**Background**

A marine research group studies how soft animals live in the deepest ocean trenches. It needs a small, untethered robotic fish, modelled on the snailfish, that swims with two flapping wings. The robot rides down on a lander, is released at depth and swims without a cable. Between dives it is filmed flapping on a bench mount, with its back and both wings in full view.

**Goals**

- Flap for 45 minutes at 10,900 m, in water of 1 to 4 °C, after a descent of up to three hours.
- Swim free and level, neither sinking nor rising, at 4 cm/s or more in still water.
- Start, stop and change settings without being touched or opened.
- Be safe to touch within one second of a stop.
- Recharge and reprogram on the bench without damage to the robot.

**Constraints**

- Length up to 250 mm and span up to 320 mm, to fit the lander's cage.
- Mass up to 300 g, ready to swim free.
- The launcher holds the robot by its belly with an electromagnet that has a round face of 15 mm.
- The group's remote control sends infrared on a 38 kHz carrier.
- The bench charger and the programmer share a lead that ends in a bare 2 × 3 socket for 0.5 mm round pins at 2.54 mm pitch, with one corner hole blocked as a key.
- Ten robots a year, at about 2,000 euros each for material and shop time.
- The maker is a small soft-robotics workshop. It can't spread the price of hard tooling over ten robots, and one technician assembles them all by hand.

The designer's answer:

**What the trench asks**

At 10,900 m the water presses with about 1,050 × 9.81 × 10,900 = 112 MPa. Any air space becomes a pressure vessel, and any moving seal a risk. I budget 2 W on average. If the robot drew that through the descent as well, it would need 2 × 3.75 h = 7.5 Wh.

**No pressure vessel**

The obvious layout is a titanium tube. To take the cell and the boards it needs about 40 mm outside diameter and 115 mm length. At 550 MPa allowable stress the wall is 112 × 20 / 550 = 4 mm, so the tube weighs 230 g before its end caps. With 42 g of cell and 20 g of wings, the caps alone carry it past 300 g. Turned titanium and sealed ends also work against the cost aim.

So I leave out the vessel and cast everything into solid silicone, which passes the pressure on evenly. All that goes inside must be free of air: a pouch cell, ceramic capacitors, moulded packages, and a microcontroller on its internal clock, because a crystal's can would collapse.

Silicone loses roughly 7.5% of its volume at depth, or 2.5% of its length; the boards hardly shrink. A single board 111 mm long would see up to 1.4 mm of slip at its ends. I split the circuit into four boards, the longest 40 mm, which cuts that to 0.5 mm. They are 0.8 mm FR4 and lie 2 mm above the cell.

The body is 35 mm wide and 24 mm high. It tapers into a passive tail blade 7 mm thick and 18 mm deep.

**A muscle that likes pressure**

A geared motor can't turn in cast silicone. It would need an oil-filled housing and a shaft seal for each wing. I use a dielectric elastomer muscle instead: two rubber films with carbon grease between them, and the sea as the outer electrode. Nothing slides.

The film is cast 1.5 mm thick and stretched three by three to 0.17 mm. At 8 kV the field is 8 / 0.17 = 47 kV/mm, and the electric pressure about 0.09 MPa at a permittivity of 4.5. That slackens the film.

**The wing's spring**

The films are glued under a flat PET frame, 0.35 mm thick, with a window of 64 × 25 mm. Two bridges, each about 14 mm wide at the narrowest, do the bending. The stretched film curls them by 62 degrees; voltage lets them flatten, and the wing rises. There is no hinge pin.

Thicker sheet would spoil this. At 0.5 mm the bridges would be (0.5 / 0.35)³ = 2.9 times as stiff, more than the film can curl.

| Wing joint | Value |
|---|---|
| Muscle, rated / peak | 3.7 / 5.9 N mm |
| Spring of frame and film, estimate | 10 N mm/rad |
| Stroke in warm water at 8 kV, about 4.3 N mm | 4.3 / 10 = 0.43 rad, 25 degrees |
| Water drag, full stroke at 1 Hz, estimate | 2.7 N mm |
| Water's inertia, estimate | 0.0005 kg m² |

The wing's own beat is √(0.010 / 0.0005) / 2π = 0.7 Hz, so I run it near there.

Outside the window the wing must stay flat. A PET brace backs the panel, a carbon strip holds the window's outer border straight, and a 1 mm acrylic leading edge carries the motion to the tip. A 0.5 mm silicone fin trails behind it.

**Rooting the wings**

A glued seam between wing and body would be the first thing to peel. Instead, each root stands in the mould with 6 mm of its slope below the back, and the silicone is poured round it, through four 2.5 mm holes and 2.5 mm up both faces. This leaves 10 mm of bonded seam between the high-voltage terminal and the sea, or 1 kV a millimetre at 10 kV.

**From 3.7 V to 10 kV**

A 2.5 Ah pouch cell stores 9.25 Wh. A boost board makes 15 V. A flyback stage swings about 3.4 kV, and a three-stage ladder triples that to 10 kV. Flexible wires join the boards, and one 15 kV lead goes to each wing. A bronze pin under the nose returns the current from the sea.

A 100 MΩ resistor drains the output. With 1.2 nF on it, 10 kV falls to 60 V in 0.12 s × ln(10,000 / 60) = 0.6 s. It takes 1 W at full voltage, of its rated 1.5 W, and lies 3.2 mm under the back, where water cools it.

The infrared receiver looks up through 1.2 mm of translucent silicone. A magnet held to the nose stops the pulses whatever the controller does.

**Staying afloat**

The budget for the bare robot is 150 g, but as sized I expect 169 g, about 41 g heavy in sea water. Lightening the pour doesn't work: its 81 cm³ would have to come down to 0.59 g/cm³, and solid full-depth foam has 0.65.

So the lift goes into a separate float, taped to the back for free swims and peeled off for filming. It has 122 cm³ of syntactic foam, weighs 79 g and lifts 122 × 1.025 − 79 = 46 g. The excess is sanded off the top, at 1.1 g a millimetre, until the robot hovers. A 3 mm keel holds the float off the back and ends 4 mm ahead of the drain resistor.

**Made ten at a time**

Hard tooling is out, so the body is poured in a printed tub with a lid. Frames, braces, leading edges, fins and the silicone spacers are laser-cut from flat sheet. The films are bonded while stretched and only then trimmed. The boards are etched, the contact pin is turned and the float is milled.

Cell, transformer, receiver, drain resistor, header, terminals and carbon strip are bought.

**Assembly and service**

1. Lay up each wing flat, and splint it so that the film can't curl it yet.
2. Slide six silicone rings over the cell, set the boards and transformer on them, wire and test.
3. Stand the pack in the tub, crimp its leads to the wings, stand both wing roots in their seats, close the lid and pour.
4. Peel off the splints, let the wings curl, and pare the bridges until each matches a gauge.
5. Press in the greased seal plug under the nose. It carries the link that arms the robot.

Drawing the plug disconnects the cell from the circuits and bares the header for the bench lead. Nothing cast in can be repaired; a failed board costs the whole body.

**Check against the brief**

| Target | Verdict |
|---|---|
| 45 min at 10,900 m after 3 h | To be tested. On paper the cell has 9.25 Wh against 7.5 Wh, but the second drain resistor asked for below adds up to 1 W × 0.75 h = 0.75 Wh, plus conversion losses; the real draw, the cold capacity and the pressure decide |
| 4 cm/s | Counted as missed at full depth; in warm, shallow water to be tested. In cold, deep water the film stiffens and the stroke may fall to about 6 degrees, so I doubt it at full depth. Before release the film must give way to one that stays soft at 1 °C and 112 MPa, proved on a wing in a cold pressure tank, with curl, torque and voltage worked out anew |
| Free and level | To be tested; trimmed by hand. At full depth the silicone alone loses 81 × 7.5% = 6 cm³, about 6 g of lift; the float shrinks too, and denser water gives some back. The balance at 112 MPa must be worked out before release, and the trim offset by it |
| Remote start, stop and settings | 38 kHz receiver fitted; range to be tested |
| Safe in 1 s | Missed if the one drain resistor opens, as the muscles then stay charged. With it whole, 0.6 s by calculation, to be tested. Before release a second 100 MΩ resistor must go across the output, so that either one alone drains it in 0.6 s, with the high-voltage supply and the run time worked out again for up to 1 W more at the output. The second resistor's place has to be worked out too: side by side with 2 mm of silicone between them, the two take 19.2 mm of the 19.9 mm between the muscles' leads, which leaves under 0.4 mm a side |
| Bench lead | Pins match in size and pitch: 2 × 3 header of 0.5 mm round pins at 2.54 mm, with one corner pin left out as the key. Which corner the lead has blocked, and the order of its contacts, is still to be asked of the group; then charging and programming are to be tested |
| Filmed flapping on the bench | With the float off, the back and both wings are in view. But the muscles need the sea as outer electrode, so they flap only in salt water. Whether the mount stands in a tank of it is a question for the group, still open; in air the wings would need outer electrodes of their own |
| Length 250 mm, span 320 mm | Met, 220 and 280 mm |
| 300 g ready to swim | Met by estimate, 248 g |
| Launcher's magnet | Its face fits the 15.5 mm seat over a 20 mm steel disc; pull to be tested |
| 2,000 euros | Not costed; material and the technician's hours must be priced before release. Served by the cast body, printed mould and flat-cut parts |

The model doesn't have the changes asked for in this table yet: it still has the present film, a single drain resistor and the high-voltage supply that goes with them.

Three weak spots stay open:

- The frame's stiffness goes with the cube of its gauge, so 5% of thickness changes it by 16%, and every wing needs setting by hand. The film's tension must also be set to each sheet of PET.
- The float has only about 5 g of spare lift, and a denser batch of silicone would use up most of it. Its 40 mm block must be made taller, by a height to be set once a robot has been weighed in sea water.
- The muscle's torque and stroke rest on an assumed film law until a wing is measured.

design.py (build123d, millimetres) builds the pieces and their assembly, and ends with product, the parts list, where each made piece names the folder of its shop programs. Its other words: bodies: what moves as one, the first standing still; joins: how the copies of a body hold; joints: a tree, each at 0 in the pose drawn; flexible: thin and springy; cables: drawn only; order: each copy with the way it comes from, and how far; show: about six seconds of the product at work; beside: lies by the product; flexes: a piece that bends as the hinge; limbs: a latch, tab or flap that bends as part of its piece; yearly: how many are made in a year; spec: the ratings, loads, sizes and flows of such a product; drives: what moves each axis; balances: it walks, flies, swims or balances. Part 1 of 2:

FILE: design.py
"""Soft robotic snailfish: a deep-sea swimmer with its electronics cast in silicone and two wings flapped by dielectric elastomer muscles."""
import functools
import math

from build123d import *


# Body: x runs from the nose to the tail
LENGTH = 220
SPAN = 280
WIDTH = 35
HEIGHT = 24
BELLY_R = 7
TAPER_FROM = 108
TAPER_TO = 133
TAIL_BLEND = 7  # the taper runs out into the tail over this length each way
TAIL_T = 7
TAIL_H = 18
TAIL_EDGE_R = 1.5
TAIL_ROOT = TAPER_TO + TAIL_BLEND
TAIL_SWING = 15

# Wing section: it leaves the body's top edge steeply, arches over and runs out nearly level
WING_X = 60
ROOT_Y = 15.9
ROOT_ANGLE = 60
ROOT_RUN = 5
ARCH_R = 18  # the frame is strained most at rest, 1.4% at its crown
DROOP = 2
ARCH = math.radians(ROOT_ANGLE + DROOP)
STROKE = 25

# Wing layers, from the upper face down
FRAME_T = 0.35  # biaxially oriented PET, 4.0 GPa along the span
MEMBRANE_T = 0.17  # cast 1.5 thick and stretched 3 x 3
ELECTRODE_T = 0.03
FOIL_T = 0.025
BRACE_T = 0.35
CARBON_T = 0.3
EDGE_T = 1
FIN_BOND_T = 0.1
FIN_T = 0.5
ELECTRODE_DEPTH = FRAME_T + MEMBRANE_T
BRACE_DEPTH = ELECTRODE_DEPTH + MEMBRANE_T
EDGE_DEPTH = BRACE_DEPTH + BRACE_T
FIN_BOND_DEPTH = EDGE_DEPTH + EDGE_T
FIN_DEPTH = FIN_BOND_DEPTH + FIN_BOND_T

# Wing plan, laid flat: x from the middle of the window, y outward from the body's top edge
ROOT_L = 94
TONGUE = 6  # the root's depth in the body
FEED_X = 6  # the feed's lug reaches down beside the transformer, where no board lies
FEED_W = 7
FEED_DEPTH = 11
FEED_R = 1
FRONT_ARC = [(-ROOT_L / 2, ROOT_RUN), (-45.5, 32.5), (-41, 62)]
SEAM_ARC = [FRONT_ARC[-1], (-25, 62), (-9, 60)]
OUTER_ARC = [SEAM_ARC[-1], (15, 51.5), (38, 39)]
CORNER_ARC = [OUTER_ARC[-1], (42.5, 33.5), (45, 25.5)]
SWEEP_ARC = [FRONT_ARC[-1], (-32.5, 96.5), (-15.5, 130)]
TRAILING_ARC = [(-5.5, 128), (-17, 103), (-22, 79.5)]
THROAT_ARC = [TRAILING_ARC[-1], (-18.5, 67.5), SEAM_ARC[-1]]
WINDOW_L = 64
WINDOW_W = 25
WINDOW_Y = 17
WINDOW_FROM = WINDOW_Y - WINDOW_W / 2
WINDOW_TO = WINDOW_Y + WINDOW_W / 2
RIM = 2.5
TAB_W = 4
PAD = (2 * FEED_X + TAB_W, 4)  # the tab's foot under the frame, in which the foil lies
PAD_Y = -1
FOIL_W = 3
FOIL_L = 10.5
FOIL_MARGIN = 1  # the foil ends this far inside the lug, so the trim passes round it
KEY_D = 2.5  # holes through which the body's silicone rivets the root
KEY_AT = [(side * x, -TONGUE / 2) for side in (-1, 1) for x in (20, 40)]
CARBON_L = 76
CARBON_W = 6
CARBON_FROM = WINDOW_TO + 0.5
EDGE_FROM = CARBON_FROM + CARBON_W + 0.5
FIN_LAP_ARC = [(-12.5, 129), (-27.5, 94.5), (-29, 56.5)]
FIN_HEEL = (28, 37.5)
BLEND_W = 7  # the body's back sweeps up onto the root over this width
SEAL_RISE = 2.5  # so far the silicone runs up both faces of the root: 10 of primed seam between the terminal and the sea, 1 kV a mm
END_COVER = 1  # silicone over the root's two ends
LEDGE = (2, 6)  # under the root: its upright face, and the depth at which it has run back into the flank

# Inside the body
GAP = 2  # silicone between rigid parts
CELL = (85, 28, 8)
CELL_AT = (22, 0, 3)
CELL_EDGE_R = 2
DECK = CELL_AT[2] + CELL[2] + GAP
TRANSFORMER_X = 65
CORE = (13.2, 13.2, 4.6)  # EPC13 ferrite pair
WINDING = (9, 9.6, 7.4)
PIN_Y = 4
PIN_D = 0.7
PIN_L = 1.4
PIN_Z = 17.7
RECEIVER = (5, 7, 2.8)  # Vishay Minicast package
RECEIVER_LENS_R = 2
RECEIVER_X = 12
RECEIVER_Z = 18.5
PITCH = 2.54  # of the receiver's leads and the service header
LEAD_D = 0.5
BLEEDER = (27.4, 8.6, 2.5)  # Slim-Mox 104 case
BLEEDER_Y = 1.3
BLEEDER_Z = 18.3  # 3.2 of silicone over it
BLEEDER_PITCH = 22.86
BLEEDER_LEAD_D = 0.6
CONTACT_D = 2
CONTACT_L = 6
CONTACT_COLLAR = (3, 1)
CONTACT_WELL = (4, 1)  # the pin's end stands bare in this recess
TERMINAL = (5, 3.5, 0.25)  # length, depth of its jaws and sheet
LANCE = (0.4, 1.5)
LANCE_PITCH = 1.6
BARREL_D = 1.8
TARGET_X = 70  # under the centre of mass
TARGET_D = 20
TARGET_T = 0.61
TARGET_HOLE = 2
MAGNET_SEAT = (15.5, 0.9)  # takes the face of a 15 mm holding magnet
SPACER_T = 2
SPACER_BAND = 1.5
SPACER_FOOT = (10, 12.5)  # from and to, across the belly's round corner
SPACER_X = (35.5, 50.5, TRANSFORMER_X, 86)
SEAT_X = (23, 103)  # the end rings, which also seat the wings' roots
SEAT_TOE = 0.8  # the seat reaches this far past the root's upper face
WIRE_D = 0.9  # 26 AWG, thin-wall silicone
HV_WIRE_D = 1.3  # 15 kV FEP wire with a silicone coat
WIRE_Z = 19.8  # the level at which long wires cross the boards
HV_LANE = (10.6, 19.5)  # where the muscles' leads run over the ladder, across and up
HV_RAMP = (2, 7)  # behind the terminal the lead climbs to its lane between these distances
LEAD_HOLE = 0.8

# Service port under the nose: a 2 x 3 header of 2.54 pitch with one pin left out as its key, at the bottom of a round pocket
PORT_X = -1.5  # on the controller board
PORT_PINS = {"fused cell": (1, 1), "programming": (1, 0), "supply": (1, -1), "cell thermistor": (-1, 1), "port ground": (-1, 0)}
HEADER = (2 * PITCH, 3 * PITCH, 2.5)
HEADER_TAIL = 1
LINK_H = 5
LINK_ROOF = 1  # the plug closes over the link, and so draws it off the pins
PIN_GRIP = 4
PLUG_D = 11
PLUG_H = 7.5
PLUG_LEAD = 0.5
LINK_TOP = PLUG_H - LINK_ROOF
BEAD_Z = 4.9
BEAD_W = 2.8
BEAD_H = 1.1
BEAD_SEAT = 0.8  # the pocket's groove is this deep, so it squeezes the bead
PLUG_TAB = (6, 10, 1.5)  # width, reach from the plug's axis and thickness
NAIL_RECESS = (8, 1.7)  # width and depth
VENT_X = 4
VENT_D = 1.3
VENT_NOTCH = (2.8, 1)  # width and depth of the notch for the vent pin's head
VENT_PIN = (1.5, 4)
VENT_HEAD = (2.4, 0.8)

# Float: it stands on the back for a free swim, and is taken off for the bench and the lander's mount
FLOAT_FITTED = False  # True stands it on the back; False sets it down beside the robot
FLOAT_X = 66  # fitted, it lies over the centre of the robot's weight in the sea
FLOAT_L = 96  # it leaves the infrared receiver a free view
FLOAT_W = 34  # its lower edges centre it between the wings' roots, with 0.7 of play a side
FLOAT_H = 40  # with stock to trim
FLOAT_EDGE_R = 5
KEEL_L = 56  # it ends ahead of the bleed resistor
KEEL_W = 17  # it stands on the flat of the back
KEEL_H = 3
KEEL_X = -14  # from the float's middle
TAPE_T = 0.1

# Length, width and height of the solid packages on the boards, with their solder
PACKAGES = {"R0603": (2.5, 1, 0.6), "F0603": (2.5, 1, 0.8), "C0603": (2.5, 1, 0.8), "D0603": (2.5, 1, 0.8),
            "R0805": (2.9, 1.5, 0.8), "C0805": (2.9, 1.5, 1.2), "C1206": (4.1, 1.8, 1.4), "C1812": (5.5, 3.4, 2.5),
            "SOT-23": (3.4, 2.9, 1.2), "SOT-23-6": (3.6, 2.9, 1.2), "SOIC-8": (6.9, 4.9, 1.9),
            "SOD-123F": (3.9, 1.8, 1.7), "SMF": (4.2, 1.9, 1.2), "SMA": (6.5, 3, 2.5), "L4018": (4.6, 4, 1.9)}

# Four small boards with 2 of silicone or more between any two parts. radii: front and rear corners; parts: package, x, y, angle; holes: where wires and leads are soldered
BOARD_W = 26
BOARD_T = 0.8
BOARD_R = 1.5
LADDER_PITCH = 5
LADDER_X = -11
LADDER_Y = 9.2
LADDER_END = LADDER_X + 5 * LADDER_PITCH
BOARDS = {
    "controller": {"x": 15, "length": 23, "radii": (10, BOARD_R),
                   "parts": {"U1": ("SOIC-8", 5.2, -0.3, 90), "C1": ("C0603", 1.9, -6.3, 180), "F1": ("F0603", 0, 6, 180), "R1": ("R0603", -7, 3.1, 270), "C3": ("C0603", -7, -1.5, 270),
                             "U3": ("SOT-23-6", 5.5, -10.4, 0), "C2": ("C0603", 9.85, -10.5, 270), "C4": ("C0603", 6.5, -6.3, 0), "R2": ("R0603", -2.7, -6, 180),
                             "U4": ("SOT-23", -2, -10.25, 90), "C5": ("C0603", -6, -9.2, 90), "R3": ("R0603", -5.2, 6.9, 0), "D1": ("D0603", -3.6, 10, 180)},
                   "holes": {"cell +": (3.8, 6), "thermistor": (3.8, 8.7), "cell -": (3.8, 11.4), "sea": (1.5, -8.6),
                             "sense return": (10, -7.4), "sense": (10, -4.7), "pulse": (10, -2), "3.7 V": (10, 1.5), "ground": (10, 4.3), "enable": (10, 7.1),
                             "receiver out": (-9.7, PITCH), "receiver -": (-9.7, 0), "receiver +": (-9.7, -PITCH),
                             **{name: (PORT_X + column * PITCH / 2, row * PITCH) for name, (column, row) in PORT_PINS.items()}}},
    "boost": {"x": 35.5, "length": 13, "radii": (BOARD_R, BOARD_R),
              "parts": {"U1": ("SOT-23-6", 0, -3.5, 180), "L1": ("L4018", -1.5, -9, 0), "D1": ("SOD-123F", 3.8, -9, 270), "C1": ("C0805", -4.6, -3.5, 270), "C2": ("C0805", 4.6, -3.5, 90),
                        "R1": ("R0603", 1.1, 0.6, 180), "R2": ("R0603", 0.3, 4.4, 90), "R3": ("R0603", -2, 8.6, 90)},
              "holes": {"3.7 V": (-5, 1.5), "ground": (-5, 4.3), "enable": (-5, 7.1), "15 V": (5, 0.3), "return": (5, 6.5)}},
    "flyback": {"x": 50.5, "length": 12, "radii": (BOARD_R, BOARD_R),
                "parts": {"U1": ("SOT-23-6", -2.4, 10.4, 180), "C3": ("C0603", 2.7, 8.3, 0), "R1": ("R0603", 2.7, 11.4, 0), "R2": ("R0603", -4.5, -0.2, 270), "Q1": ("SOT-23", -1, 4.1, 270),
                          "C1": ("C1206", -1, -1.7, 90), "D1": ("SOD-123F", 3.4, -0.3, 90), "C2": ("C0805", 1, -7.3, 0), "D2": ("SMF", 1, -11, 180)},
                "holes": {"15 V": (-4.5, -3.3), "return": (-4.5, 6.5), "pulse": (-4.5, 3), "primary +": (3.7, -PIN_Y), "primary -": (3.7, PIN_Y)}},
    "multiplier": {"x": 95, "length": 40, "radii": (BOARD_R, 6),
                   "slot": (LADDER_X - 2, LADDER_END + 2, 1.2),  # from, to and width: the silicone passes under every diode, between its pads
                   "parts": {**{f"D{k + 1}": ("SMA", LADDER_X + k * LADDER_PITCH, 0, 90 if k % 2 else 270) for k in range(6)},
                             **{f"C{k + 1}": ("C1812", LADDER_X + (k - 0.5) * LADDER_PITCH, -LADDER_Y if k % 2 else LADDER_Y, 0) for k in range(6)},
                             "R2": ("R0805", -15, -9.8, 180)},
                   "holes": {"secondary +": (-18.3, PIN_Y), "secondary -": (-18.3, -PIN_Y), "left muscle": (18.4, -2.6), "right muscle": (18.4, 2.6),
                             "bleeder +": (LADDER_END, -5.4), "bleeder -": (-13.3, -5.4), "sense": (-15.6, -5.4), "sense return": (-18.3, -7.4)}},
}

UP = Vector(0, 0, 1)


def hole(board, name, top=True):
    """Where a wire meets a board."""
    x, y = BOARDS[board]["holes"][name]
    return Vector(BOARDS[board]["x"] + x, y, DECK + BOARD_T * top)


def level(point, z):
    return Vector(point.X, point.Y, z)


def arch_end(depth):
    """Where the arch ends in the flat of the layer at that depth."""
    return ROOT_RUN + (ARCH_R - depth) * ARCH


def wing_plane(y, depth, neutral=FRAME_T / 2):
    """The plane that touches the right wing at y of the flat, that deep under its upper face; the flat's coordinates hold in it."""
    rise = math.radians(ROOT_ANGLE)
    turned = min(max((y - ROOT_RUN) / (ARCH_R - neutral), 0), ARCH)
    centre = Vector(0, ROOT_RUN * math.cos(rise) + ARCH_R * math.sin(rise), ROOT_RUN * math.sin(rise) - ARCH_R * math.cos(rise))
    along, normal = Vector(0, math.cos(rise - turned), math.sin(rise - turned)), Vector(0, -math.sin(rise - turned), math.cos(rise - turned))
    return Plane(centre + normal * (ARCH_R - depth) - along * (ROOT_RUN + turned * (ARCH_R - neutral)), x_dir=(1, 0, 0), z_dir=normal)


def between(flat, low, high):
    box = flat.bounding_box()
    if high < box.min.Y or low > box.max.Y:
        return []
    with BuildSketch(mode=Mode.PRIVATE) as strip:
        add(flat)
        with Locations((0, (low + high) / 2)):
            Rectangle(2 * ROOT_L, high - low, mode=Mode.INTERSECT)
    return strip.sketch.faces()


def arched(flat, depth, thick):
    """A layer of the right wing: its flat, laid over the root, the arch and the outer panel."""
    neutral, steps = depth + thick / 2, 16
    end = arch_end(neutral)

    def across(y, x0, x1, more):
        return wing_plane(y, neutral, neutral) * Face(Wire.make_polygon([(x, y, side * (thick / 2 + more)) for x, side in ((x0, -1), (x1, -1), (x1, 1), (x0, 1))]))

    def width(face, y):
        xs = [v.X for v in Compound(face.intersect(Edge.make_line((-ROOT_L, y), (ROOT_L, y)))).vertices()]
        return min(xs), max(xs)

    with BuildPart(mode=Mode.PRIVATE) as layer:
        for bridge in between(flat, ROOT_RUN, end):
            box = bridge.bounding_box()
            loft([across(y, *width(bridge, y), thick) for k in range(steps + 1) for y in [box.min.Y + box.size.Y * (k / steps) ** 1.5]])
        revolve(across(ROOT_RUN, -ROOT_L, ROOT_L, 0), Axis(wing_plane(0, ARCH_R).from_local_coords((0, ROOT_RUN, 0)), (-1, 0, 0)), math.degrees(ARCH), mode=Mode.INTERSECT)
        for low, high in ((-ROOT_L, ROOT_RUN), (end, ROOT_L)):
            plane = wing_plane(low + 1, depth, neutral)
            for face in between(flat, low, high):
                extrude(plane * face, thick, dir=-plane.z_dir)
    return layer.part


def muscle_flat(keys=True, lug=True):
    """The outline that frame and membranes share."""
    with BuildSketch(mode=Mode.PRIVATE) as flat:
        with BuildLine():
            for arc in (FRONT_ARC, SEAM_ARC, OUTER_ARC, CORNER_ARC):
                ThreePointArc(*arc)
            Polyline(CORNER_ARC[-1], (ROOT_L / 2, ROOT_RUN), (ROOT_L / 2, -TONGUE), (-ROOT_L / 2, -TONGUE), FRONT_ARC[0])
        make_face()
        if lug:
            with Locations((FEED_X, 0)):
                Rectangle(FEED_W, FEED_DEPTH, align=(Align.CENTER, Align.MAX))
            fillet([corner for corner in flat.vertices() if corner.Y < 0 and abs(corner.X - FEED_X) < FEED_W], FEED_R)
        if keys:
            with Locations(*KEY_AT):
                Circle(KEY_D / 2, mode=Mode.SUBTRACT)
    return flat.sketch


def frame_flat():
    with BuildSketch(mode=Mode.PRIVATE) as flat:
        add(muscle_flat())
        with Locations((0, WINDOW_Y)):
            SlotOverall(WINDOW_L, WINDOW_W, mode=Mode.SUBTRACT)
    return flat.sketch


def on_wing(y, depth):
    """A point of the right wing's middle section, at y of the frame's flat."""
    return wing_plane(y, depth).from_local_coords((0, y, 0))


def on_slope(y, depth):
    """The same point, in the section across the body."""
    point = on_wing(y, depth)
    return point.Y, point.Z


def on_root(flat, top, bottom):
    """A flat shape in the wing's straight root, between two depths."""
    plane = wing_plane(0, top)
    with BuildPart(mode=Mode.PRIVATE) as slab:
        extrude([plane * face for face in flat], bottom - top, dir=-plane.z_dir)
    return slab.part


@functools.cache
def make_right_frame():
    """The wing's spring: flat as cut, and held curled only by the stretched membranes under it. Paring its bridges sets the curl."""
    with BuildPart() as frame:
        add(arched(frame_flat(), 0, FRAME_T))
    return frame.part


# The membranes are glued to the whole of the frame's underside, bridges too, and so are held all round the window, with no free edge.
# In the window their own tension draws them into a saddle, straight from lip to lip and 4 under the arch's crown, which is the muscle's lever.
# Sheet takes no saddle, so they and the grease are drawn following the arch there too
@functools.cache
def make_right_upper_membrane():
    """It gives round the grease and the foil, and keeps its full thickness over the electrode."""
    with BuildPart() as membrane:
        add(arched(muscle_flat(), FRAME_T, MEMBRANE_T))
        add(grease_layer(FRAME_T, tab=False))
        add([grease_layer(ELECTRODE_DEPTH), FOIL_AT * make_feed_foil()], mode=Mode.SUBTRACT)
    return membrane.part


@functools.cache
def make_right_lower_membrane():
    """The two pricks that the terminal's lances make in its lug are left out"""
    with BuildPart() as membrane:
        add(arched(muscle_flat(), ELECTRODE_DEPTH, MEMBRANE_T))
    return membrane.part


def make_left_frame():
    return mirror(make_right_frame(), Plane.XZ)


def make_left_upper_membrane():
    return mirror(make_right_upper_membrane(), Plane.XZ)


def make_left_lower_membrane():
    return mirror(make_right_lower_membrane(), Plane.XZ)


def tab_flat():
    """The electrode's tab, and the pad at its foot."""
    with BuildSketch(mode=Mode.PRIVATE) as flat:
        with Locations((0, PAD_Y)):
            Rectangle(*PAD)
            Rectangle(TAB_W, WINDOW_FROM + RIM - PAD_Y, align=(Align.CENTER, Align.MIN))
    return flat.sketch


def electrode_flat(tab=True):
    with BuildSketch(mode=Mode.PRIVATE) as flat:
        with Locations((0, WINDOW_Y)):
            SlotOverall(WINDOW_L - 2 * RIM, WINDOW_W - 2 * RIM)
        if tab:
            add(tab_flat())
    return flat.sketch


@functools.cache
def grease_layer(on, tab=True):
    """The grease's thickness, laid on the face at that depth."""
    with BuildPart(mode=Mode.PRIVATE) as layer:
        add(arched(electrode_flat(tab=False), on - ELECTRODE_T, ELECTRODE_T))
        if tab:
            add(arched(tab_flat(), on - ELECTRODE_T, ELECTRODE_T))
    return layer.part


def make_electrode():
    """Carbon grease between the membranes, with a clear rim against flashover. The pad serves either wing, and covers the foil's end."""
    with BuildPart() as electrode:
        add(grease_layer(ELECTRODE_DEPTH))
        add([Pos(-x, 0, 0) * FOIL_AT * make_feed_foil() for x in (0, 2 * FEED_X)], mode=Mode.SUBTRACT)
    return electrode.part


FOIL_AT = wing_plane(0, ELECTRODE_DEPTH).location * Pos(FEED_X, FOIL_MARGIN - FEED_DEPTH)
TERMINAL_AT = wing_plane(0, 0).location * Pos(FEED_X, -FEED_DEPTH)
BARREL_AT = Vector(0, TERMINAL[1] / 2, BARREL_D / 2 + TERMINAL[2] / 2)


@functools.cache
def make_feed_foil():
    """It lies wholly between the membranes, inside their outline, from the grease down into the lug."""
    with BuildPart() as foil:
        Box(FOIL_W, FOIL_L, FOIL_T, align=(Align.CENTER, Align.MIN, Align.MIN))
    return foil.part


@functools.cache
def make_feed_terminal():
    """Folded over the trimmed lug's end. Its lances pierce the lower membrane and bite the foil, and its barrel takes the high-voltage lead."""
    length, jaw, sheet = TERMINAL
    with BuildPart() as terminal:
        with BuildSketch(Plane.YZ):
            with Locations((jaw, -BRACE_DEPTH / 2)):
                Rectangle(jaw + sheet, BRACE_DEPTH + 2 * sheet, align=(Align.MAX, Align.CENTER))
                Rectangle(jaw, BRACE_DEPTH, align=(Align.MAX, Align.CENTER), mode=Mode.SUBTRACT)
            with Locations((BARREL_AT.Y, BARREL_AT.Z)):
                Circle(BARREL_D / 2)
        extrude(amount=length / 2, both=True)
        with BuildSketch(Plane.XY.offset(-BRACE_DEPTH)):
            with Locations((0, (FOIL_MARGIN + jaw) / 2)), GridLocations(LANCE_PITCH, 0, 2, 1):
                Rectangle(*LANCE)
        extrude(amount=MEMBRANE_T)
    return terminal.part


@functools.cache
def make_root_brace():
    """Clamps the membranes to the root, and insulates the foil and the electrode's tab from below. It takes the body to hold the root straight."""
    with BuildPart() as brace:
        extrude(between(muscle_flat(lug=False), -TONGUE, WINDOW_FROM), BRACE_T, dir=UP)
    return brace.part


def make_window_brace():
    """Keeps the wing flat outside the window, and clamps the membranes to it."""
    with BuildPart() as brace:
        extrude(between(muscle_flat(), WINDOW_TO, ROOT_L), BRACE_T, dir=UP)
    return brace.part


def make_border_brace():
    """Keeps the window's outer border straight against the membranes' pull; it conducts, so it lies far from the feed."""
    with BuildPart() as brace:
        with Locations((0, CARBON_FROM, 0)):
            Box(CARBON_L, CARBON_W, CARBON_T, align=(Align.CENTER, Align.MIN, Align.MIN))
    return brace.part


@functools.cache
def make_leading_edge():
    """The wing's lever; its foot runs along the frame's outer border and carries the fin's heel."""
    with BuildPart() as edge:
        with BuildSketch():
            add(between(muscle_flat(), EDGE_FROM, ROOT_L))
            with BuildLine():
                for arc in (SWEEP_ARC, TRAILING_ARC, THROAT_ARC, SEAM_ARC):
                    ThreePointArc(*arc)
                Line(SWEEP_ARC[-1], TRAILING_ARC[0])
            make_face()
        extrude(amount=EDGE_T, dir=UP)
    return edge.part


@functools.cache
def make_fin():
    with BuildPart() as fin:
        with BuildSketch():
            with BuildLine():
                ThreePointArc(*FIN_LAP_ARC)
                Polyline(FIN_LAP_ARC[-1], FIN_HEEL, OUTER_ARC[-1], TRAILING_ARC[0], FIN_LAP_ARC[0])
            make_face()
        extrude(amount=FIN_T, dir=UP)
    return fin.part


def make_fin_bond():
    """Silicone takes no common glue: a film of silicone adhesive fills the fin's lap."""
    fin, edge = (piece.faces().sort_by(Axis.Z)[0] for piece in (make_fin(), make_leading_edge()))
    with BuildPart() as bond:
        extrude(fin, FIN_BOND_T, dir=UP)
        extrude(edge, FIN_BOND_T, dir=UP, mode=Mode.INTERSECT)
    return bond.part


@functools.cache
def root_blend():
    """Where the body's silicone climbs a wing's root: a sweep from the back, and a ledge on the flank."""
    foot, head, heel = (-BLEND_W, 0), on_slope(SEAL_RISE, 0), on_slope(SEAL_RISE, EDGE_DEPTH)
    with BuildPart(mode=Mode.PRIVATE) as blend:
        with BuildSketch(Plane.YZ):
            with BuildLine():
                TangentArc(foot, head, tangent=(1, 0))
                Polyline(head, heel, (heel[0], heel[1] - LEDGE[0]), (0, heel[1] - LEDGE[1]), (-BLEND_W, heel[1] - LEDGE[1]), foot)
            make_face()
        extrude(amount=ROOT_L / 2 + END_COVER, both=True)
    return blend.part


@functools.cache
def wing_roots():
    """The straight part of both wings, with their terminals, as the silicone meets it."""
    with BuildPart(mode=Mode.PRIVATE) as root:
        add(on_root(between(muscle_flat(), -FEED_DEPTH, WINDOW_FROM), 0, BRACE_DEPTH))
        add(on_root(between(muscle_flat(lug=False), -TONGUE, WINDOW_FROM), BRACE_DEPTH, EDGE_DEPTH))
        add(TERMINAL_AT * make_feed_terminal())
    return [ROOTS[0] * root.part, mirror(ROOTS[0] * root.part, Plane.XZ, mode=Mode.PRIVATE)]


# Where the wings' pieces lie: right, then left
ROOTS = [Location((WING_X, ROOT_Y, HEIGHT)), Location((WING_X, -ROOT_Y, HEIGHT), (0, 0, 180))]


def on_roots(depth):
    return [root * wing_plane(0, depth).location for root in ROOTS]


def on_lugs(place):
    """Both lugs lie behind the middle of their wing."""
    return [ROOTS[0] * place, ROOTS[1] * Pos(-2 * FEED_X, 0, 0) * place]


def on_panels(depth, thick):
    """One flat piece serves both wings: the left one is turned over."""
    right = ROOTS[0] * wing_plane(ROOT_L, depth + thick).location
    left = ROOTS[1] * wing_plane(ROOT_L, depth).location * Rot(0, 180, 0)
    return [right, left]


def bends(points, d):
    """A wire's way through its corner points: at each, where the bend starts, its middle and where it ends, with the headings there."""
    radius, out = 3 * d, [(points[0], (points[1] - points[0]).normalized())]
    for a, b, c in zip(points, points[1:], points[2:]):
        u, v = (b - a).normalized(), (c - b).normalized()
        half = math.radians(u.get_angle(v)) / 2
        out += [(b - u * radius * math.tan(half), u), (b + (v - u).normalized() * radius * (1 / math.cos(half) - 1), (u + v).normalized()), (b + v * radius * math.tan(half), v)]
    return out + [(points[-1], (points[-1] - points[-2]).normalized())]


def wire_solid(points, d):
    way = [p for p, _ in bends(points, d)]
    edges = [Edge.make_line(way[k], way[k + 1]) for k in range(0, len(way), 3)] + [Edge.make_three_point_arc(*way[k:k + 3]) for k in range(1, len(way) - 1, 3)]
    return Solid.sweep(Face(Wire.make_circle(d / 2, Plane(way[0], z_dir=way[1] - way[0]))), Wire(edges))


def jumper(a, b, z):
    return [a, level(a, z), level(b, z), b]


def from_cell(name):
    end, z = hole("controller", name, top=False), CELL_AT[2] + CELL[2] / 2
    return [Vector(CELL_AT[0], end.Y, z), level(end, z), end]


def to_contact():
    start = hole("controller", "sea", top=False)
    return [start, level(start, CONTACT_L)]


def to_transformer(board, name):
    start = hole(board, name)
    return [start, level(start, PIN_Z), Vector(TRANSFORMER_X + math.copysign(CORE[0] / 2 + PIN_L, start.X - TRANSFORMER_X), start.Y, PIN_Z)]


TERMINALS = on_lugs(TERMINAL_AT)


def to_muscle(name, terminal):
    """The lead is crimped before the pour, and lies wholly in the silicone."""
    start, end = hole("multiplier", name), (terminal * Pos(BARREL_AT)).position + Vector(TERMINAL[0] / 2, 0, 0)
    y, z = math.copysign(HV_LANE[0], end.Y), HV_LANE[1]
    return [start, level(start, z), Vector(start.X, y, z), Vector(end.X + HV_RAMP[1], y, z), end + Vector(HV_RAMP[0], 0, 0), end]


# Every wire: diameter, colour and corner points
JUMPER_Z = DECK + 4
MUSCLE_LEADS = [to_muscle(name, terminal) for name, terminal in zip(("right muscle", "left muscle"), TERMINALS)]
WIRES = [
    (WIRE_D, "red", from_cell("cell +")),
    (WIRE_D, "white", from_cell("thermistor")),
    (WIRE_D, "black", from_cell("cell -")),
    (WIRE_D, "red", jumper(hole("controller", "3.7 V"), hole("boost", "3.7 V"), JUMPER_Z)),
    (WIRE_D, "black", jumper(hole("controller", "ground"), hole("boost", "ground"), JUMPER_Z)),
    (WIRE_D, "white", jumper(hole("controller", "enable"), hole("boost", "enable"), JUMPER_Z)),
    (WIRE_D, "white", jumper(hole("controller", "pulse"), hole("flyback", "pulse"), WIRE_Z)),
    (WIRE_D, "red", jumper(hole("boost", "15 V"), hole("flyback", "15 V"), JUMPER_Z)),
    (WIRE_D, "black", jumper(hole("boost", "return"), hole("flyback", "return"), JUMPER_Z)),
    (WIRE_D, "red", to_transformer("flyback", "primary +")),
    (WIRE_D, "black", to_transformer("flyback", "primary -")),
    (WIRE_D, "red", to_transformer("multiplier", "secondary +")),
    (WIRE_D, "black", to_transformer("multiplier", "secondary -")),
    (WIRE_D, "white", jumper(hole("controller", "sense"), hole("multiplier", "sense"), WIRE_Z)),
    (WIRE_D, "black", jumper(hole("controller", "sense return"), hole("multiplier", "sense return"), WIRE_Z)),
    (WIRE_D, "black", to_contact()),
    *[(HV_WIRE_D, "red", lead) for lead in MUSCLE_LEADS],
]


def board(name, drilled=True):
    layout = BOARDS[name]
    with BuildPart(mode=Mode.PRIVATE) as bare:
        with BuildSketch() as outline:
            Rectangle(layout["length"], BOARD_W)
            for end, radius in zip((0, -1), layout["radii"]):
                fillet(outline.vertices().group_by(Axis.X)[end], radius)
            if "slot" in layout:
                start, end, width = layout["slot"]
                with Locations(((start + end) / 2, 0)):
                    SlotCenterToCenter(end - start, width, mode=Mode.SUBTRACT)
            if drilled:
                with Locations(*layout["holes"].values()):
                    Circle(LEAD_HOLE / 2, mode=Mode.SUBTRACT)
        extrude(amount=BOARD_T)
    return bare.part


def make_controller_board():
    return board("controller")


def make_boost_board():
    return board("boost")


def make_flyback_board():
    return board("flyback")


def make_multiplier_board():
    return board("multiplier")


@functools.cache
def make_cell():
    """Pouch cell, its origin under the middle of the end where the leads leave."""
    with BuildPart() as cell:
        Box(*CELL, align=(Align.MIN, Align.CENTER, Align.MIN))
        fillet(cell.edges().filter_by(Axis.X), CELL_EDGE_R)
    return cell.part


@functools.cache
def make_transformer_winding():
    with BuildPart() as winding:
        Box(*WINDING)
        fillet(winding.edges().filter_by(Axis.X), WINDING[2] / 3)
    return winding.part


@functools.cache
def make_transformer_core():
    """The ferrite pair with the bobbin's four pins."""
    with BuildPart() as core:
        Box(*CORE)
        add(make_transformer_winding(), mode=Mode.SUBTRACT)
        for side in (-1, 1):
            with BuildSketch(Plane.YZ.offset(side * CORE[0] / 2)):
                with Locations(*[(y, PIN_Z - TRANSFORMER_AT.position.Z) for y in (-PIN_Y, PIN_Y)]):
                    Circle(PIN_D / 2)
            extrude(amount=side * PIN_L)
    return core.part


@functools.cache
def make_infrared_receiver():
    """Lies on its back in the nose and looks up through the skin; its own leads carry it clear of the board."""
    width, length, high = RECEIVER
    with BuildPart() as receiver:
        Box(length, width, high, align=(Align.CENTER, Align.CENTER, Align.MIN))
        with Locations((1, 0, high - RECEIVER_LENS_R / 4)):
            Sphere(RECEIVER_LENS_R)
        with Locations((-length / 2, 0, 0)):
            Box(1, 2 * PITCH + 1, high / 2, align=(Align.MIN, Align.CENTER, Align.MIN))
        for name in ("receiver out", "receiver -", "receiver +"):
            foot = hole("controller", name, top=False) - RECEIVER_AT.position
            add(wire_solid([foot, level(foot, high / 4), Vector(-length / 2, foot.Y, high / 4)], LEAD_D))
    return receiver.part


@functools.cache
def make_bleed_resistor():
    """Lies along the ladder, so that its voltage falls as the ladder's does, and near the skin, which cools it."""
    with BuildPart() as resistor:
        Box(*BLEEDER, align=(Align.CENTER, Align.CENTER, Align.MIN))
        fillet(resistor.edges().filter_by(Axis.Z), BLEEDER[2] / 4)
        for name, end in (("bleeder +", 1), ("bleeder -", -1)):
            foot = hole("multiplier", name, top=False) - BLEEDER_AT.position
            add(wire_solid([foot, level(foot, BLEEDER[2] / 2), Vector(end * BLEEDER_PITCH / 2, BLEEDER_LEAD_D - BLEEDER[1] / 2, BLEEDER[2] / 2)], BLEEDER_LEAD_D))
    return resistor.part


@functools.cache
def make_contact():
    """A pin with a collar that anchors it in the silicone."""
    with BuildPart() as contact:
        Cylinder(CONTACT_D / 2, CONTACT_L, align=(Align.CENTER, Align.CENTER, Align.MIN))
        with Locations((0, 0, CONTACT_L / 2)):
            Cylinder(CONTACT_COLLAR[0] / 2, CONTACT_COLLAR[1])
    return contact.part


@functools.cache
def port_pins():
    """The header's five pins, about the port's axis on the belly."""
    with BuildPart(mode=Mode.PRIVATE) as pins:
        with BuildSketch(Plane.XY.offset(LINK_TOP - PIN_GRIP)):
            with Locations(*[(column * PITCH / 2, row * PITCH) for column, row in PORT_PINS.values()]):
                Circle(LEAD_D / 2)
        extrude(amount=DECK + BOARD_T + HEADER_TAIL - (LINK_TOP - PIN_GRIP))
    return pins.part


@functools.cache
def make_service_header():
    """Hangs under the controller board; its solid pins pass through 3 of silicone into the pocket."""
    with BuildPart() as header:
        with Locations((0, 0, DECK)):
            Box(*HEADER, align=(Align.CENTER, Align.CENTER, Align.MAX))
        add(port_pins())
    return header.part


@functools.cache
def make_arming_link():
    """A socket that bridges the pins "fused cell" and "supply"; its sixth hole is blocked, so it goes on one way only."""
    with BuildPart() as link:
        with Locations((0, 0, LINK_TOP)):
            Box(HEADER[0], HEADER[1], LINK_H, align=(Align.CENTER, Align.CENTER, Align.MAX))
        add(port_pins(), mode=Mode.SUBTRACT)
    return link.part


def beaded(bead, lead=0):
    """The round of the plug, or of its pocket."""
    radius = PLUG_D / 2
    with BuildPart(mode=Mode.PRIVATE) as round_body:
        with BuildSketch(Plane.XZ):
            with BuildLine():
                ring = ThreePointArc((radius, BEAD_Z - BEAD_W / 2), (radius + bead, BEAD_Z), (radius, BEAD_Z + BEAD_W / 2))
                Polyline(ring @ 1, (radius, PLUG_H), (0, PLUG_H), (0, 0), (radius, 0), ring @ 0)
            make_face()
        revolve(axis=Axis.Z)
        if lead:
            chamfer(round_body.edges().group_by(Axis.Z)[-1], lead)
    return round_body.part


@functools.cache
def plug_vent():
    """The way out for air and spare grease, and the notch at its mouth."""
    width, deep = VENT_NOTCH
    with BuildPart(mode=Mode.PRIVATE) as vent:
        with BuildSketch():
            with Locations((VENT_X + width / 2, 0)):
                SlotCenterToCenter(width, width)
        extrude(amount=deep)
        with Locations((VENT_X, 0, 0)):
            Cylinder(VENT_D / 2, PLUG_H, align=(Align.CENTER, Align.CENTER, Align.MIN))
    return vent.part


@functools.cache
def plug_skin():
    width, reach, thick = PLUG_TAB
    with BuildPart(mode=Mode.PRIVATE) as skin:
        add(beaded(BEAD_H, PLUG_LEAD))
        with BuildSketch():
            with Locations((0, reach / 2)):
                SlotOverall(reach, width, rotation=90)
        extrude(amount=thick)
    return skin.part


@functools.cache
def make_seal_plug():
    """Moulded all round the arming link; only the pins pass its roof. It is pressed into the greased pocket with its vent open,
    until grease without bubbles comes out, and then the vent is pinned shut. It is drawn out by its tab, after the pin."""
    with BuildPart() as plug:
        add(plug_skin())
        add([make_arming_link(), port_pins(), plug_vent()], mode=Mode.SUBTRACT)
    return plug.part


def make_vent_pin():
    with BuildPart() as pin:
        Cylinder(VENT_PIN[0] / 2, VENT_PIN[1], align=(Align.CENTER, Align.CENTER, Align.MIN))
        chamfer(pin.edges().group_by(Axis.Z)[-1], VENT_PIN[0] / 5)
        Cylinder(VENT_HEAD[0] / 2, VENT_HEAD[1], align=(Align.CENTER, Align.CENTER, Align.MAX))
    return pin.part


@functools.cache
def make_release_target():
    """The launcher's electromagnet holds the robot by this disc; its hole sets it on a pin in the mould."""
    with BuildPart() as target:
        Cylinder(TARGET_D / 2, TARGET_T, align=(Align.CENTER, Align.CENTER, Align.MIN))
        Hole(TARGET_HOLE / 2, 2 * TARGET_T)
    return target.part


@functools.cache
def make_spacer():
    """A ring round the cell that carries a board between two horns. Its feet centre it in the mould's round corners, and it merges with the pour."""
    half, low = CELL[1] / 2 + SPACER_BAND, MAGNET_SEAT[1] + TARGET_T
    with BuildPart() as spacer:
        with BuildSketch() as ring:
            with Locations((0, low)):
                Rectangle(2 * half, DECK + BOARD_T - low, align=(Align.CENTER, Align.MIN))
            fillet(ring.vertices().group_by(Axis.Y)[0], CELL_EDGE_R + SPACER_BAND)
            with Locations(*[(side * sum(SPACER_FOOT) / 2, 0) for side in (-1, 1)]):
                Rectangle(SPACER_FOOT[1] - SPACER_FOOT[0], CELL_AT[2], align=(Align.CENTER, Align.MIN))
            with Locations((0, HEIGHT / 2)):
                RectangleRounded(WIDTH, HEIGHT, BELLY_R, mode=Mode.INTERSECT)
            with Locations((0, CELL_AT[2] + CELL[2] / 2)):
                RectangleRounded(CELL[1], CELL[2], CELL_EDGE_R, mode=Mode.SUBTRACT)
            with Locations((0, DECK)):
                Rectangle(BOARD_W, BOARD_T, align=(Align.CENTER, Align.MIN), mode=Mode.SUBTRACT)
        extrude(amount=SPACER_T)
    return spacer.part


@functools.cache
def make_root_seat():
    """A spacer whose horns rise to a notch each, in which the lower edge of a wing's root stands while the body is poured."""
    half, deck = CELL[1] / 2 + SPACER_BAND, DECK + BOARD_T
    toe, corner = (Vector(on_slope(-TONGUE, depth)) + (ROOT_Y, HEIGHT) for depth in (-SEAT_TOE, EDGE_DEPTH))
    crest = (half, corner.Y + (half - corner.X) * math.tan(math.radians(ROOT_ANGLE)))
    with BuildPart() as seat:
        add(make_spacer())
        with BuildSketch():
            Polygon((BOARD_W / 2, deck), (half, deck), crest, corner, toe, align=None)
            mirror(about=Plane.YZ)
        extrude(amount=SPACER_T)
    return seat.part


BOARD_AT = {name: Location((BOARDS[name]["x"], 0, DECK)) for name in BOARDS}
TRANSFORMER_AT = Location((TRANSFORMER_X, 0, DECK + WINDING[2] / 2))
RECEIVER_AT = Location((RECEIVER_X, 0, RECEIVER_Z))
BLEEDER_AT = Location((hole("multiplier", "bleeder +").X - BLEEDER_PITCH / 2, BLEEDER_Y, BLEEDER_Z))
PORT_AT = Location((BOARDS["controller"]["x"] + PORT_X, 0, 0))
TARGET_AT = Location((TARGET_X, 0, MAGNET_SEAT[1]))
SEA_CONTACT = Location(level(hole("controller", "sea"), 0))
VENT_AT = PORT_AT * Pos(VENT_X, 0, VENT_NOTCH[1])
SPACERS, SEATS = ([Plane.YZ.offset(x - SPACER_T / 2).location for x in row] for row in (SPACER_X, SEAT_X))


def potted():
    """All that the silicone is poured round, wired up as it stands in the mould."""
    solids = [Location(CELL_AT) * make_cell(), TRANSFORMER_AT * make_transformer_core(), TRANSFORMER_AT * make_transformer_winding(),
              RECEIVER_AT * make_infrared_receiver(), BLEEDER_AT * make_bleed_resistor(), TARGET_AT * make_release_target(),
              PORT_AT * make_service_header(), SEA_CONTACT * make_contact(), *[place * make_spacer() for place in SPACERS],
              *[place * make_root_seat() for place in SEATS], *wing_roots(), *[wire_solid(points, d) for d, _, points in WIRES]]
    for name, layout in BOARDS.items():
        solids.append(BOARD_AT[name] * board(name, drilled=False))
        for package, x, y, angle in layout["parts"].values():
            length, width, high = PACKAGES[package]
            solids.append(BOARD_AT[name] * Pos(x, y, BOARD_T) * Rot(0, 0, angle) * Pos(-length / 2, -width / 2) * Solid.make_box(length, width, high))
    return solids[0].fuse(*solids[1:])


@functools.cache
def belly_recesses():
    """The port's pocket with its nail recess, the well round the ground contact, and the magnet's seat."""
    upward = (Align.CENTER, Align.CENTER, Align.MIN)
    with BuildPart(mode=Mode.PRIVATE) as recesses:
        with Locations(PORT_AT):
            add(beaded(BEAD_SEAT, PLUG_LEAD))
            Box(NAIL_RECESS[0], WIDTH / 2, NAIL_RECESS[1], align=(Align.CENTER, Align.MIN, Align.MIN))
        with Locations(SEA_CONTACT):
            Cylinder(CONTACT_WELL[0] / 2, CONTACT_WELL[1], align=upward)
        with Locations((TARGET_X, 0, 0)):
            Cylinder(MAGNET_SEAT[0] / 2, MAGNET_SEAT[1], align=upward)
    return recesses.part


def target_pin():
    """The mould's pin that centres the release target."""
    return TARGET_AT * Solid.make_cylinder(TARGET_HOLE / 2, TARGET_T)


def body_section(x):
    """Across the body at x: flat on top, with rounded lower corners."""
    past = x - (TAPER_TO - TAIL_BLEND)
    run = x - TAPER_FROM - (past ** 2 / (4 * TAIL_BLEND) if past > 0 else 0)
    share = min(max(run / (TAPER_TO - TAPER_FROM), 0), 1) if x < TAIL_ROOT else 1
    width, high, radius = (a + (b - a) * share for a, b in ((WIDTH, TAIL_T), (HEIGHT, TAIL_H), (BELLY_R, TAIL_EDGE_R)))
    with BuildSketch(Plane.YZ.offset(x), mode=Mode.PRIVATE) as section:
        with Locations((0, HEIGHT)):
            Rectangle(width, high, align=(Align.CENTER, Align.MAX))
        fillet(section.vertices().group_by(Axis.Y)[0], radius)
    return section.sketch


@functools.cache
def body_skin():
    nose = WIDTH / 2
    with BuildPart(mode=Mode.PRIVATE) as skin:
        revolve(split(body_section(nose), Plane.XZ, Keep.BOTTOM, mode=Mode.PRIVATE), Axis((nose, 0, 0), UP), 180)
        extrude(body_section(nose), TAPER_FROM - nose, dir=(1, 0, 0))
        loft([body_section(TAPER_FROM + (TAIL_ROOT - TAPER_FROM) * k / 8) for k in range(9)])
        extrude(body_section(TAIL_ROOT), LENGTH - TAIL_ROOT, dir=(1, 0, 0))
        add([place * root_blend() for place in ROOTS])
    return skin.part


@functools.cache
def make_body():
    """Body and tail in one pour round the electronics and the wings' roots, with no air left and no glued seam."""
    with BuildPart() as body:
        add(body_skin())
        add([belly_recesses(), target_pin()], mode=Mode.SUBTRACT)
        add(potted(), mode=Mode.SUBTRACT)
    return body.part


def keel_flat():
    with BuildSketch(mode=Mode.PRIVATE) as flat:
        with Locations((KEEL_X, 0)):
            SlotOverall(KEEL_L, KEEL_W)
    return flat.sketch


def make_float():
    """Carries the robot's weight in the sea and keeps it upright. The keel holds it off the back, so that water still cools the skin over the bleed resistor."""
    with BuildPart() as block:
        extrude(keel_flat(), KEEL_H)
        with BuildSketch(Plane.XY.offset(KEEL_H)):
            SlotOverall(FLOAT_L, FLOAT_W)
        extrude(amount=FLOAT_H)
        fillet(block.edges().group_by(Axis.Z)[-1], FLOAT_EDGE_R)
    return block.part


def make_float_tape():
    """Covers the keel's sole, and is renewed at each fitting. The liner that it keeps until then is left out"""
    with BuildPart() as tape:
        extrude(keel_flat(), -TAPE_T)
    return tape.part

FLOAT_ON = Location((FLOAT_X, 0, HEIGHT + TAPE_T))
FLOAT_OFF = Location((LENGTH - FLOAT_L / 2, (SPAN - FLOAT_W) / 2, TAPE_T))
FLOAT_AT = FLOAT_ON if FLOAT_FITTED else FLOAT_OFF


if __name__ == "__main__":
    electrode, foil, root_brace, window_brace, border_brace = make_electrode(), make_feed_foil(), make_root_brace(), make_window_brace(), make_border_brace()
    leading_edge, fin, fin_bond = make_leading_edge(), make_fin(), make_fin_bond()
    left_root = Location(ROOTS[1].position)
    assembly = Compound(children=[
        Location((0, 0, 0)) * make_body(),  # Body-1
        Location(CELL_AT) * make_cell(),  # Cell-1
        *[place * make_spacer() for place in SPACERS],  # Spacer
        *[place * make_root_seat() for place in SEATS],  # Root seat
        BOARD_AT["controller"] * make_controller_board(),  # Controller board-1
        BOARD_AT["boost"] * make_boost_board(),  # Boost board-1
        BOARD_AT["flyback"] * make_flyback_board(),  # Flyback board-1
        BOARD_AT["multiplier"] * make_multiplier_board(),  # Multiplier board-1
        TRANSFORMER_AT * make_transformer_core(),  # Transformer core-1
        TRANSFORMER_AT * make_transformer_winding(),  # Transformer winding-1
        RECEIVER_AT * make_infrared_receiver(),  # Infrared receiver-1
        BLEEDER_AT * make_bleed_resistor(),  # Bleed resistor-1
        TARGET_AT * make_release_target(),  # Release target-1
        SEA_CONTACT * make_contact(),  # Ground contact-1
        PORT_AT * make_service_header(),  # Service header-1
        PORT_AT * make_arming_link(),  # Arming link-1
        PORT_AT * make_seal_plug(),  # Seal plug-1
        VENT_AT * make_vent_pin(),  # Vent pin-1
        *[place * make_feed_terminal() for place in TERMINALS],  # Feed terminal
        ROOTS[0] * make_right_frame(),  # Right elastic frame-1
        ROOTS[0] * make_right_upper_membrane(),  # Right upper membrane-1
        ROOTS[0] * make_right_lower_membrane(),  # Right lower membrane-1
        left_root * make_left_frame(),  # Left elastic frame-1
        left_root * make_left_upper_membrane(),  # Left upper membrane-1
        left_root * make_left_lower_membrane(),  # Left lower membrane-1
        *[place * electrode for place in ROOTS],  # Electrode
        *[place * foil for place in on_lugs(FOIL_AT)],  # Feed foil
        *[place * root_brace for place in on_roots(EDGE_DEPTH)],  # Root brace
        *[place * window_brace for place in on_panels(BRACE_DEPTH, BRACE_T)],  # Window brace
        *[place * border_brace for place in on_panels(EDGE_DEPTH, CARBON_T)],  # Border brace
        *[place * leading_edge for place in on_panels(EDGE_DEPTH, EDGE_T)],  # Leading edge
        *[place * fin_bond for place in on_panels(FIN_BOND_DEPTH, FIN_BOND_T)],  # Fin bond
        *[place * fin for place in on_panels(FIN_DEPTH, FIN_T)],  # Fin
        FLOAT_AT * make_float(),  # Float-1
        FLOAT_AT * make_float_tape(),  # Float tape-1
    ])

SIDES = [("Right", 1, 1), ("Left", 2, -1)]
FLEX_Y = (ROOT_RUN + arch_end(FRAME_T / 2)) / 2
FLEX_AT = [(root * Pos(on_wing(FLEX_Y, FRAME_T / 2))).position for root in ROOTS]
RINGS = ["Root seat-1", *[f"Spacer-{k + 1}" for k in range(len(SPACERS))], "Root seat-2"]
POTTED = ["Cell-1", *RINGS, "Controller board-1", "Boost board-1", "Flyback board-1", "Multiplier board-1", "Transformer core-1", "Transformer winding-1",
          "Infrared receiver-1", "Bleed resistor-1", "Release target-1", "Ground contact-1", "Service header-1"]


def wing_joins(side, n):
    frame, upper, lower, terminal = f"{side} elastic frame-1", f"{side} upper membrane-1", f"{side} lower membrane-1", f"Feed terminal-{n}"
    pairs = [(frame, upper), (upper, lower), (f"Feed foil-{n}", lower), (lower, f"Root brace-{n}"), (lower, f"Window brace-{n}"),
             (f"Window brace-{n}", f"Border brace-{n}"), (f"Window brace-{n}", f"Leading edge-{n}"), (f"Leading edge-{n}", f"Fin bond-{n}"), (f"Fin bond-{n}", f"Fin-{n}")]
    return [*[[a, b, "glue"] for a, b in pairs], [terminal, frame, "crimp"],
            *[["Body-1", copy, "overmould"] for copy in (frame, upper, lower, f"Root brace-{n}", terminal)]]


def wing_steps(side, n, way):
    """The laminate is laid up flat and upside down, in a nest, stays flat until the body has cured, and is drawn here as it ends up"""
    below = [0, way / 2, -1]
    slope = wing_plane(0, 0).y_dir

    def lay(*copies):
        return [{"put": [copy], "from": below, "travel": 20} for copy in copies]

    steps = [{"put": [f"{side} elastic frame-1"]},
             # Each membrane comes stretched 3 x 3 on its bracket, and stays on it until the braces have bonded
             *lay(f"{side} upper membrane-1"), {"put": [f"Electrode-{n}"], "in_place": "poured"},
             *lay(f"Feed foil-{n}", f"{side} lower membrane-1", f"Root brace-{n}", f"Window brace-{n}", f"Border brace-{n}"),
             # Only now is the spare film trimmed off, round the lug. A splint, taped to the frame, keeps the wing flat: a free root would bow under the membranes' pull
             *lay(f"Leading edge-{n}"), {"put": [f"Fin bond-{n}"], "in_place": "poured"}, *lay(f"Fin-{n}"),
             {"put": [f"Feed terminal-{n}"], "from": [0, -way * slope.Y, -slope.Z], "travel": 10}]
    # The pack stands in the mould's tub. The lead is crimped into its terminal and probed, and the primed root is stood in its seats:
    # it leans on the tub's land between two cheeks, and the splinted wing lies on the tub's rest
    return [{"group": f"{side.lower()} wing", "steps": steps}, {"put": [f"@{side.lower()} wing"], "from": [0, way * slope.Y, slope.Z], "travel": 20}]


def wing_layers(side, n, way):
    inner, outer = sorted((way * (FLEX_AT[0].Y - ROOT_Y), way * ROOT_L))
    return [{"name": f"{side.lower()} {name}", "of": copy, "box": [[-ROOT_L, inner, 0], [ROOT_L, outer, HEIGHT]], "at": FLEX_AT[n - 1], "axis": [way, 0, 0], "range": [0, STROKE]}
            for name, copy in (("frame", f"{side} elastic frame-1"), ("membrane", f"{side} upper membrane-1"))]


LAYERS = [layer for side in SIDES for layer in wing_layers(*side)]
# Each pulse also swings the winding's own capacitance, and some 8 pF of the potted ladder and its diodes; the core is gapped for both
TRANSFORMER = "flyback transformer EPC13, 15 V to 3 kV, 4 W, 40 : 2000 turns, primary 82 uH 5%, secondary in sections, 8 pF at most, vacuum impregnated"
MILKY = "translucent white silicone"

product = {
    "name": "Soft robotic snailfish, an underwater swimming robot",
    "yearly": 10,
    "pieces": {
        "Body": {"folder": "body", "material": "silicone", "finish": MILKY},
        "Spacer": {"folder": "spacer", "material": "silicone", "finish": MILKY},
        "Root seat": {"folder": "root_seat", "material": "silicone", "finish": MILKY},
        "Seal plug": {"folder": "seal_plug", "material": "silicone", "finish": MILKY},
        **{f"{side} elastic frame": {"folder": f"{side.lower()}_frame", "material": "PET", "finish": "#e9e5da plastic", "flexible": True} for side, _, _ in SIDES},
        **{f"{side} {layer} membrane": {"folder": f"{side.lower()}_{layer}_membrane", "material": "rubber", "finish": "clear"}
           for side, _, _ in SIDES for layer in ("upper", "lower")},
        "Root brace": {"folder": "root_brace", "material": "PET", "finish": "white plastic"},
        "Window brace": {"folder": "window_brace", "material": "PET", "finish": "white plastic"},
        "Leading edge": {"folder": "leading_edge", "material": "acrylic", "finish": "white plastic"},
        "Fin": {"folder": "fin", "material": "silicone", "finish": "clear"},
        "Release target": {"folder": "release_target", "material": "stainless steel 430", "finish": "stainless steel"},
        "Ground contact": {"folder": "contact", "material": "phosphor bronze", "finish": "gold"},
        **{f"{name.capitalize()} board": {"folder": f"{name}_board", "material": "FR4", "finish": "green plastic"} for name in BOARDS},
        "Float": {"folder": "float", "material": "foam", "finish": "white plastic"},
        "Float tape": {"bought": "silicone adhesive transfer tape 0.1, waterproof, trimmed to the keel", "material": "silicone", "finish": "clear", "grams": 0.1},
        "Electrode": {"bought": "conductive carbon grease on a silicone base, brushed through a stencil", "material": "silicone", "finish": "#141a24 rubber", "grams": 0.05},
        "Feed foil": {"bought": "aluminium foil strip 3 x 0.025", "material": "aluminium", "finish": "aluminium", "grams": 0.003, "flexible": True},
        "Border brace": {"bought": "carbon fibre strip 6 x 0.3, cut to length", "material": "carbon fibre", "finish": "black plastic", "grams": 0.21},
        "Fin bond": {"bought": "RTV silicone adhesive, film", "material": "silicone", "finish": "clear", "grams": 0.1},
        "Cell": {"bought": "lithium polymer pouch cell 802885, 3.7 V 2.5 Ah, with protection circuit and thermistor", "finish": "#6f8fc0 plastic", "grams": 42},
        "Transformer core": {"bought": TRANSFORMER, "material": "ferrite", "finish": "dark grey plastic", "grams": 2.1},
        "Transformer winding": {"bought": TRANSFORMER, "finish": "#e0b830 plastic", "grams": 1.6},
        "Infrared receiver": {"bought": "infrared receiver TSOP38238, 38 kHz", "finish": "black plastic", "grams": 0.3},
        "Bleed resistor": {"bought": "thick-film high-voltage resistor 100 Mohm 1%, 1.5 W, 20 kV potted", "material": "ceramic", "finish": "#b08070 paint", "grams": 1.2},
        "Service header": {"bought": "round-pin header 2 x 3, 2.54 pitch, 3 A, gold plated, one pin left out", "finish": "black plastic", "grams": 0.25},
        "Arming link": {"bought": "turned-pin socket 2 x 3, 2.54 pitch, 3 A, closed ends, keyed, two contacts bridged", "finish": "black plastic", "grams": 0.35},
        "Vent pin": {"bought": "headed pin 1.5 x 4, nylon", "material": "PA6", "finish": "white plastic", "grams": 0.01},
        "Feed terminal": {"bought": "insulation-piercing foil crimp terminal 3.5 x 5, tinned copper", "material": "copper", "finish": "tin", "grams": 0.15},
    },
    "bodies": {"body": ["Body-1"],
               **{f"{side.lower()} wing": [f"{piece}-{n}" for piece in ("Window brace", "Border brace", "Leading edge", "Fin bond", "Fin")] for side, n, _ in SIDES}},
    "joins": [*[["Body-1", copy, "overmould"] for copy in POTTED], ["Seal plug-1", "Arming link-1", "overmould"], ["Seal plug-1", "Body-1", "snap"], ["Vent pin-1", "Seal plug-1", "press"],
              ["Infrared receiver-1", "Controller board-1", "solder"], ["Service header-1", "Controller board-1", "solder"], ["Bleed resistor-1", "Multiplier board-1", "solder"],
              *[join for side, n, _ in SIDES for join in wing_joins(side, n)],
              ["Float-1", "Float tape-1", "glue"], *([["Float tape-1", "Body-1", "glue"]] if FLOAT_FITTED else [])],
    "beside": [] if FLOAT_FITTED else ["Float-1", "Float tape-1"],
    # Voltage slackens the membranes, the frame uncurls and the wing rises; without it they curl the wing back to where it is drawn
    # The spring is the frame's two bridges, which bend all along the arch
    "joints": [{"name": f"{side.lower()} flap", "type": "hinge", "on": "body", "moves": f"{side.lower()} wing", "at": FLEX_AT[n - 1], "axis": [way, 0, 0], "range": [0, STROKE],
                "flexes": f"{side} lower membrane-1"} for side, n, way in SIDES],
    "limbs": [{"name": "tail", "of": "Body-1", "box": [[TAIL_ROOT, -WIDTH / 2, 0], [LENGTH + 1, WIDTH / 2, HEIGHT + 1]],
               "at": [TAIL_ROOT, 0, HEIGHT - TAIL_H / 2], "axis": [0, 0, 1], "range": [-TAIL_SWING, TAIL_SWING]}, *LAYERS],
    # Rest: the frame is flat when free, and its bridges, of oriented PET at 4.0 GPa, bend as plates. The membranes are bonded at 0.074 N/mm each, 0.44 MPa;
    #   with the root held by the body, their saddle shortens the window from 25 to 21.7 and holds the frame at 62 degrees of curl. In the sea the wing's weight adds 2.
    #   5% on the frame's gauge would move that by 20, so the film's tension is set to each sheet of PET, and each wing is pared to the curl gauge on the body, within 2.
    # Torque: at a permittivity of 4.5 the held wing pushes with 3.3 N mm on 7 kV, 4.3 on 8 and 6.7 on 10. Frame and film together spring back with 10 N mm/rad.
    # Stroke, in warm water: 19 degrees on 7 kV and 25 on 8; cold film is stiffer, and takes up to 10 kV.
    # Limit: at the trip, 10.5 kV with its tolerances, the electrode's zone bears 70 kV/mm and keeps 0.26 MPa of tension; it stays taut and stable to 13 kV.
    #   The film's stretch is nowhere above 3.3 at rest, and 15 of bonded seam lie between the electrode and the wing's edges.
    # Beat: the water adds 0.0005 kg m2, and 0.0027 N m of drag on a full stroke at 1 Hz. The wing's own beat is near 0.7 Hz, where 5 kV gives the full stroke;
    # at 1 Hz it swings 19 degrees on 7 kV, and above 2 Hz little.
    # The motor is both membranes with the electrode between them; "by" names one of them and the brace that it pulls on
    "drives": [{"joint": f"{side.lower()} flap", "by": [f"{side} lower membrane-1", f"Window brace-{n}"], "rated": 0.0037, "peak": 0.0059, "speed": 150} for side, n, _ in SIDES],
    "balances": True,
    # Rails: cell 3.7 V, 1.6 A peak when nearly flat, through a 2 A fuse and the arming link to the controller and the boost board; boost 15 V, 0.28 A peak, to the flyback board;
    #   transformer +2.5 and -0.9 kV, 1 mA, to the multiplier board; multiplier 2 to 10 kV, 0.23 mA, of which the bleed resistor takes 0.1 (1 W of its 1.5); the rest charges 1.2 nF in 45 ms.
    # Muscles: one 15 kV lead each, to terminal, foil and electrode; the sea is the outer electrode and returns by the ground contact and the black sense wire.
    # Controller: its enable wire switches the boost, its pulse wire sets the voltage by width and the beat of 0.5 to 3 Hz by bursts.
    #   The pulses come at 50 kHz. Each burst starts on an empty ladder, so they widen from 1 us to 8 at most as it fills.
    #   The set value rises as the root of the time, 10 kV in 45 ms, so that the ladder fills at an even power.
    # Inputs: the infrared receiver on its own leads; the output's voltage on the white sense wire, 1.2 V at 10 kV, from the foot of the bleed resistor.
    #   The controller regulates by it, and stops for good if it fails to rise (a puncture, an open resistor); a comparator blocks the pulses above 10.1 kV.
    # Service: with the seal plug out the cell is cut off from all circuits. A keyed 2 x 3 lead then brings a bench lithium charger (1 A, 3 hours,
    #   reading the cell's thermistor) or the programmer to the header. With the plug in, a red lamp shines through the nose.
    # Stop: a magnet held to the nose blocks the pulses through a Hall switch, whatever the controller does; the controller also stops on an infrared
    #   command, its watchdog, a run timer or a low cell. The bleed resistor then brings the muscles under 60 V in 0.6 s.
    "cables": [{"d": d, "finish": f"{colour} silicone", "through": [["body", point, heading] for point, heading in bends(points, d)]} for d, colour, points in WIRES],
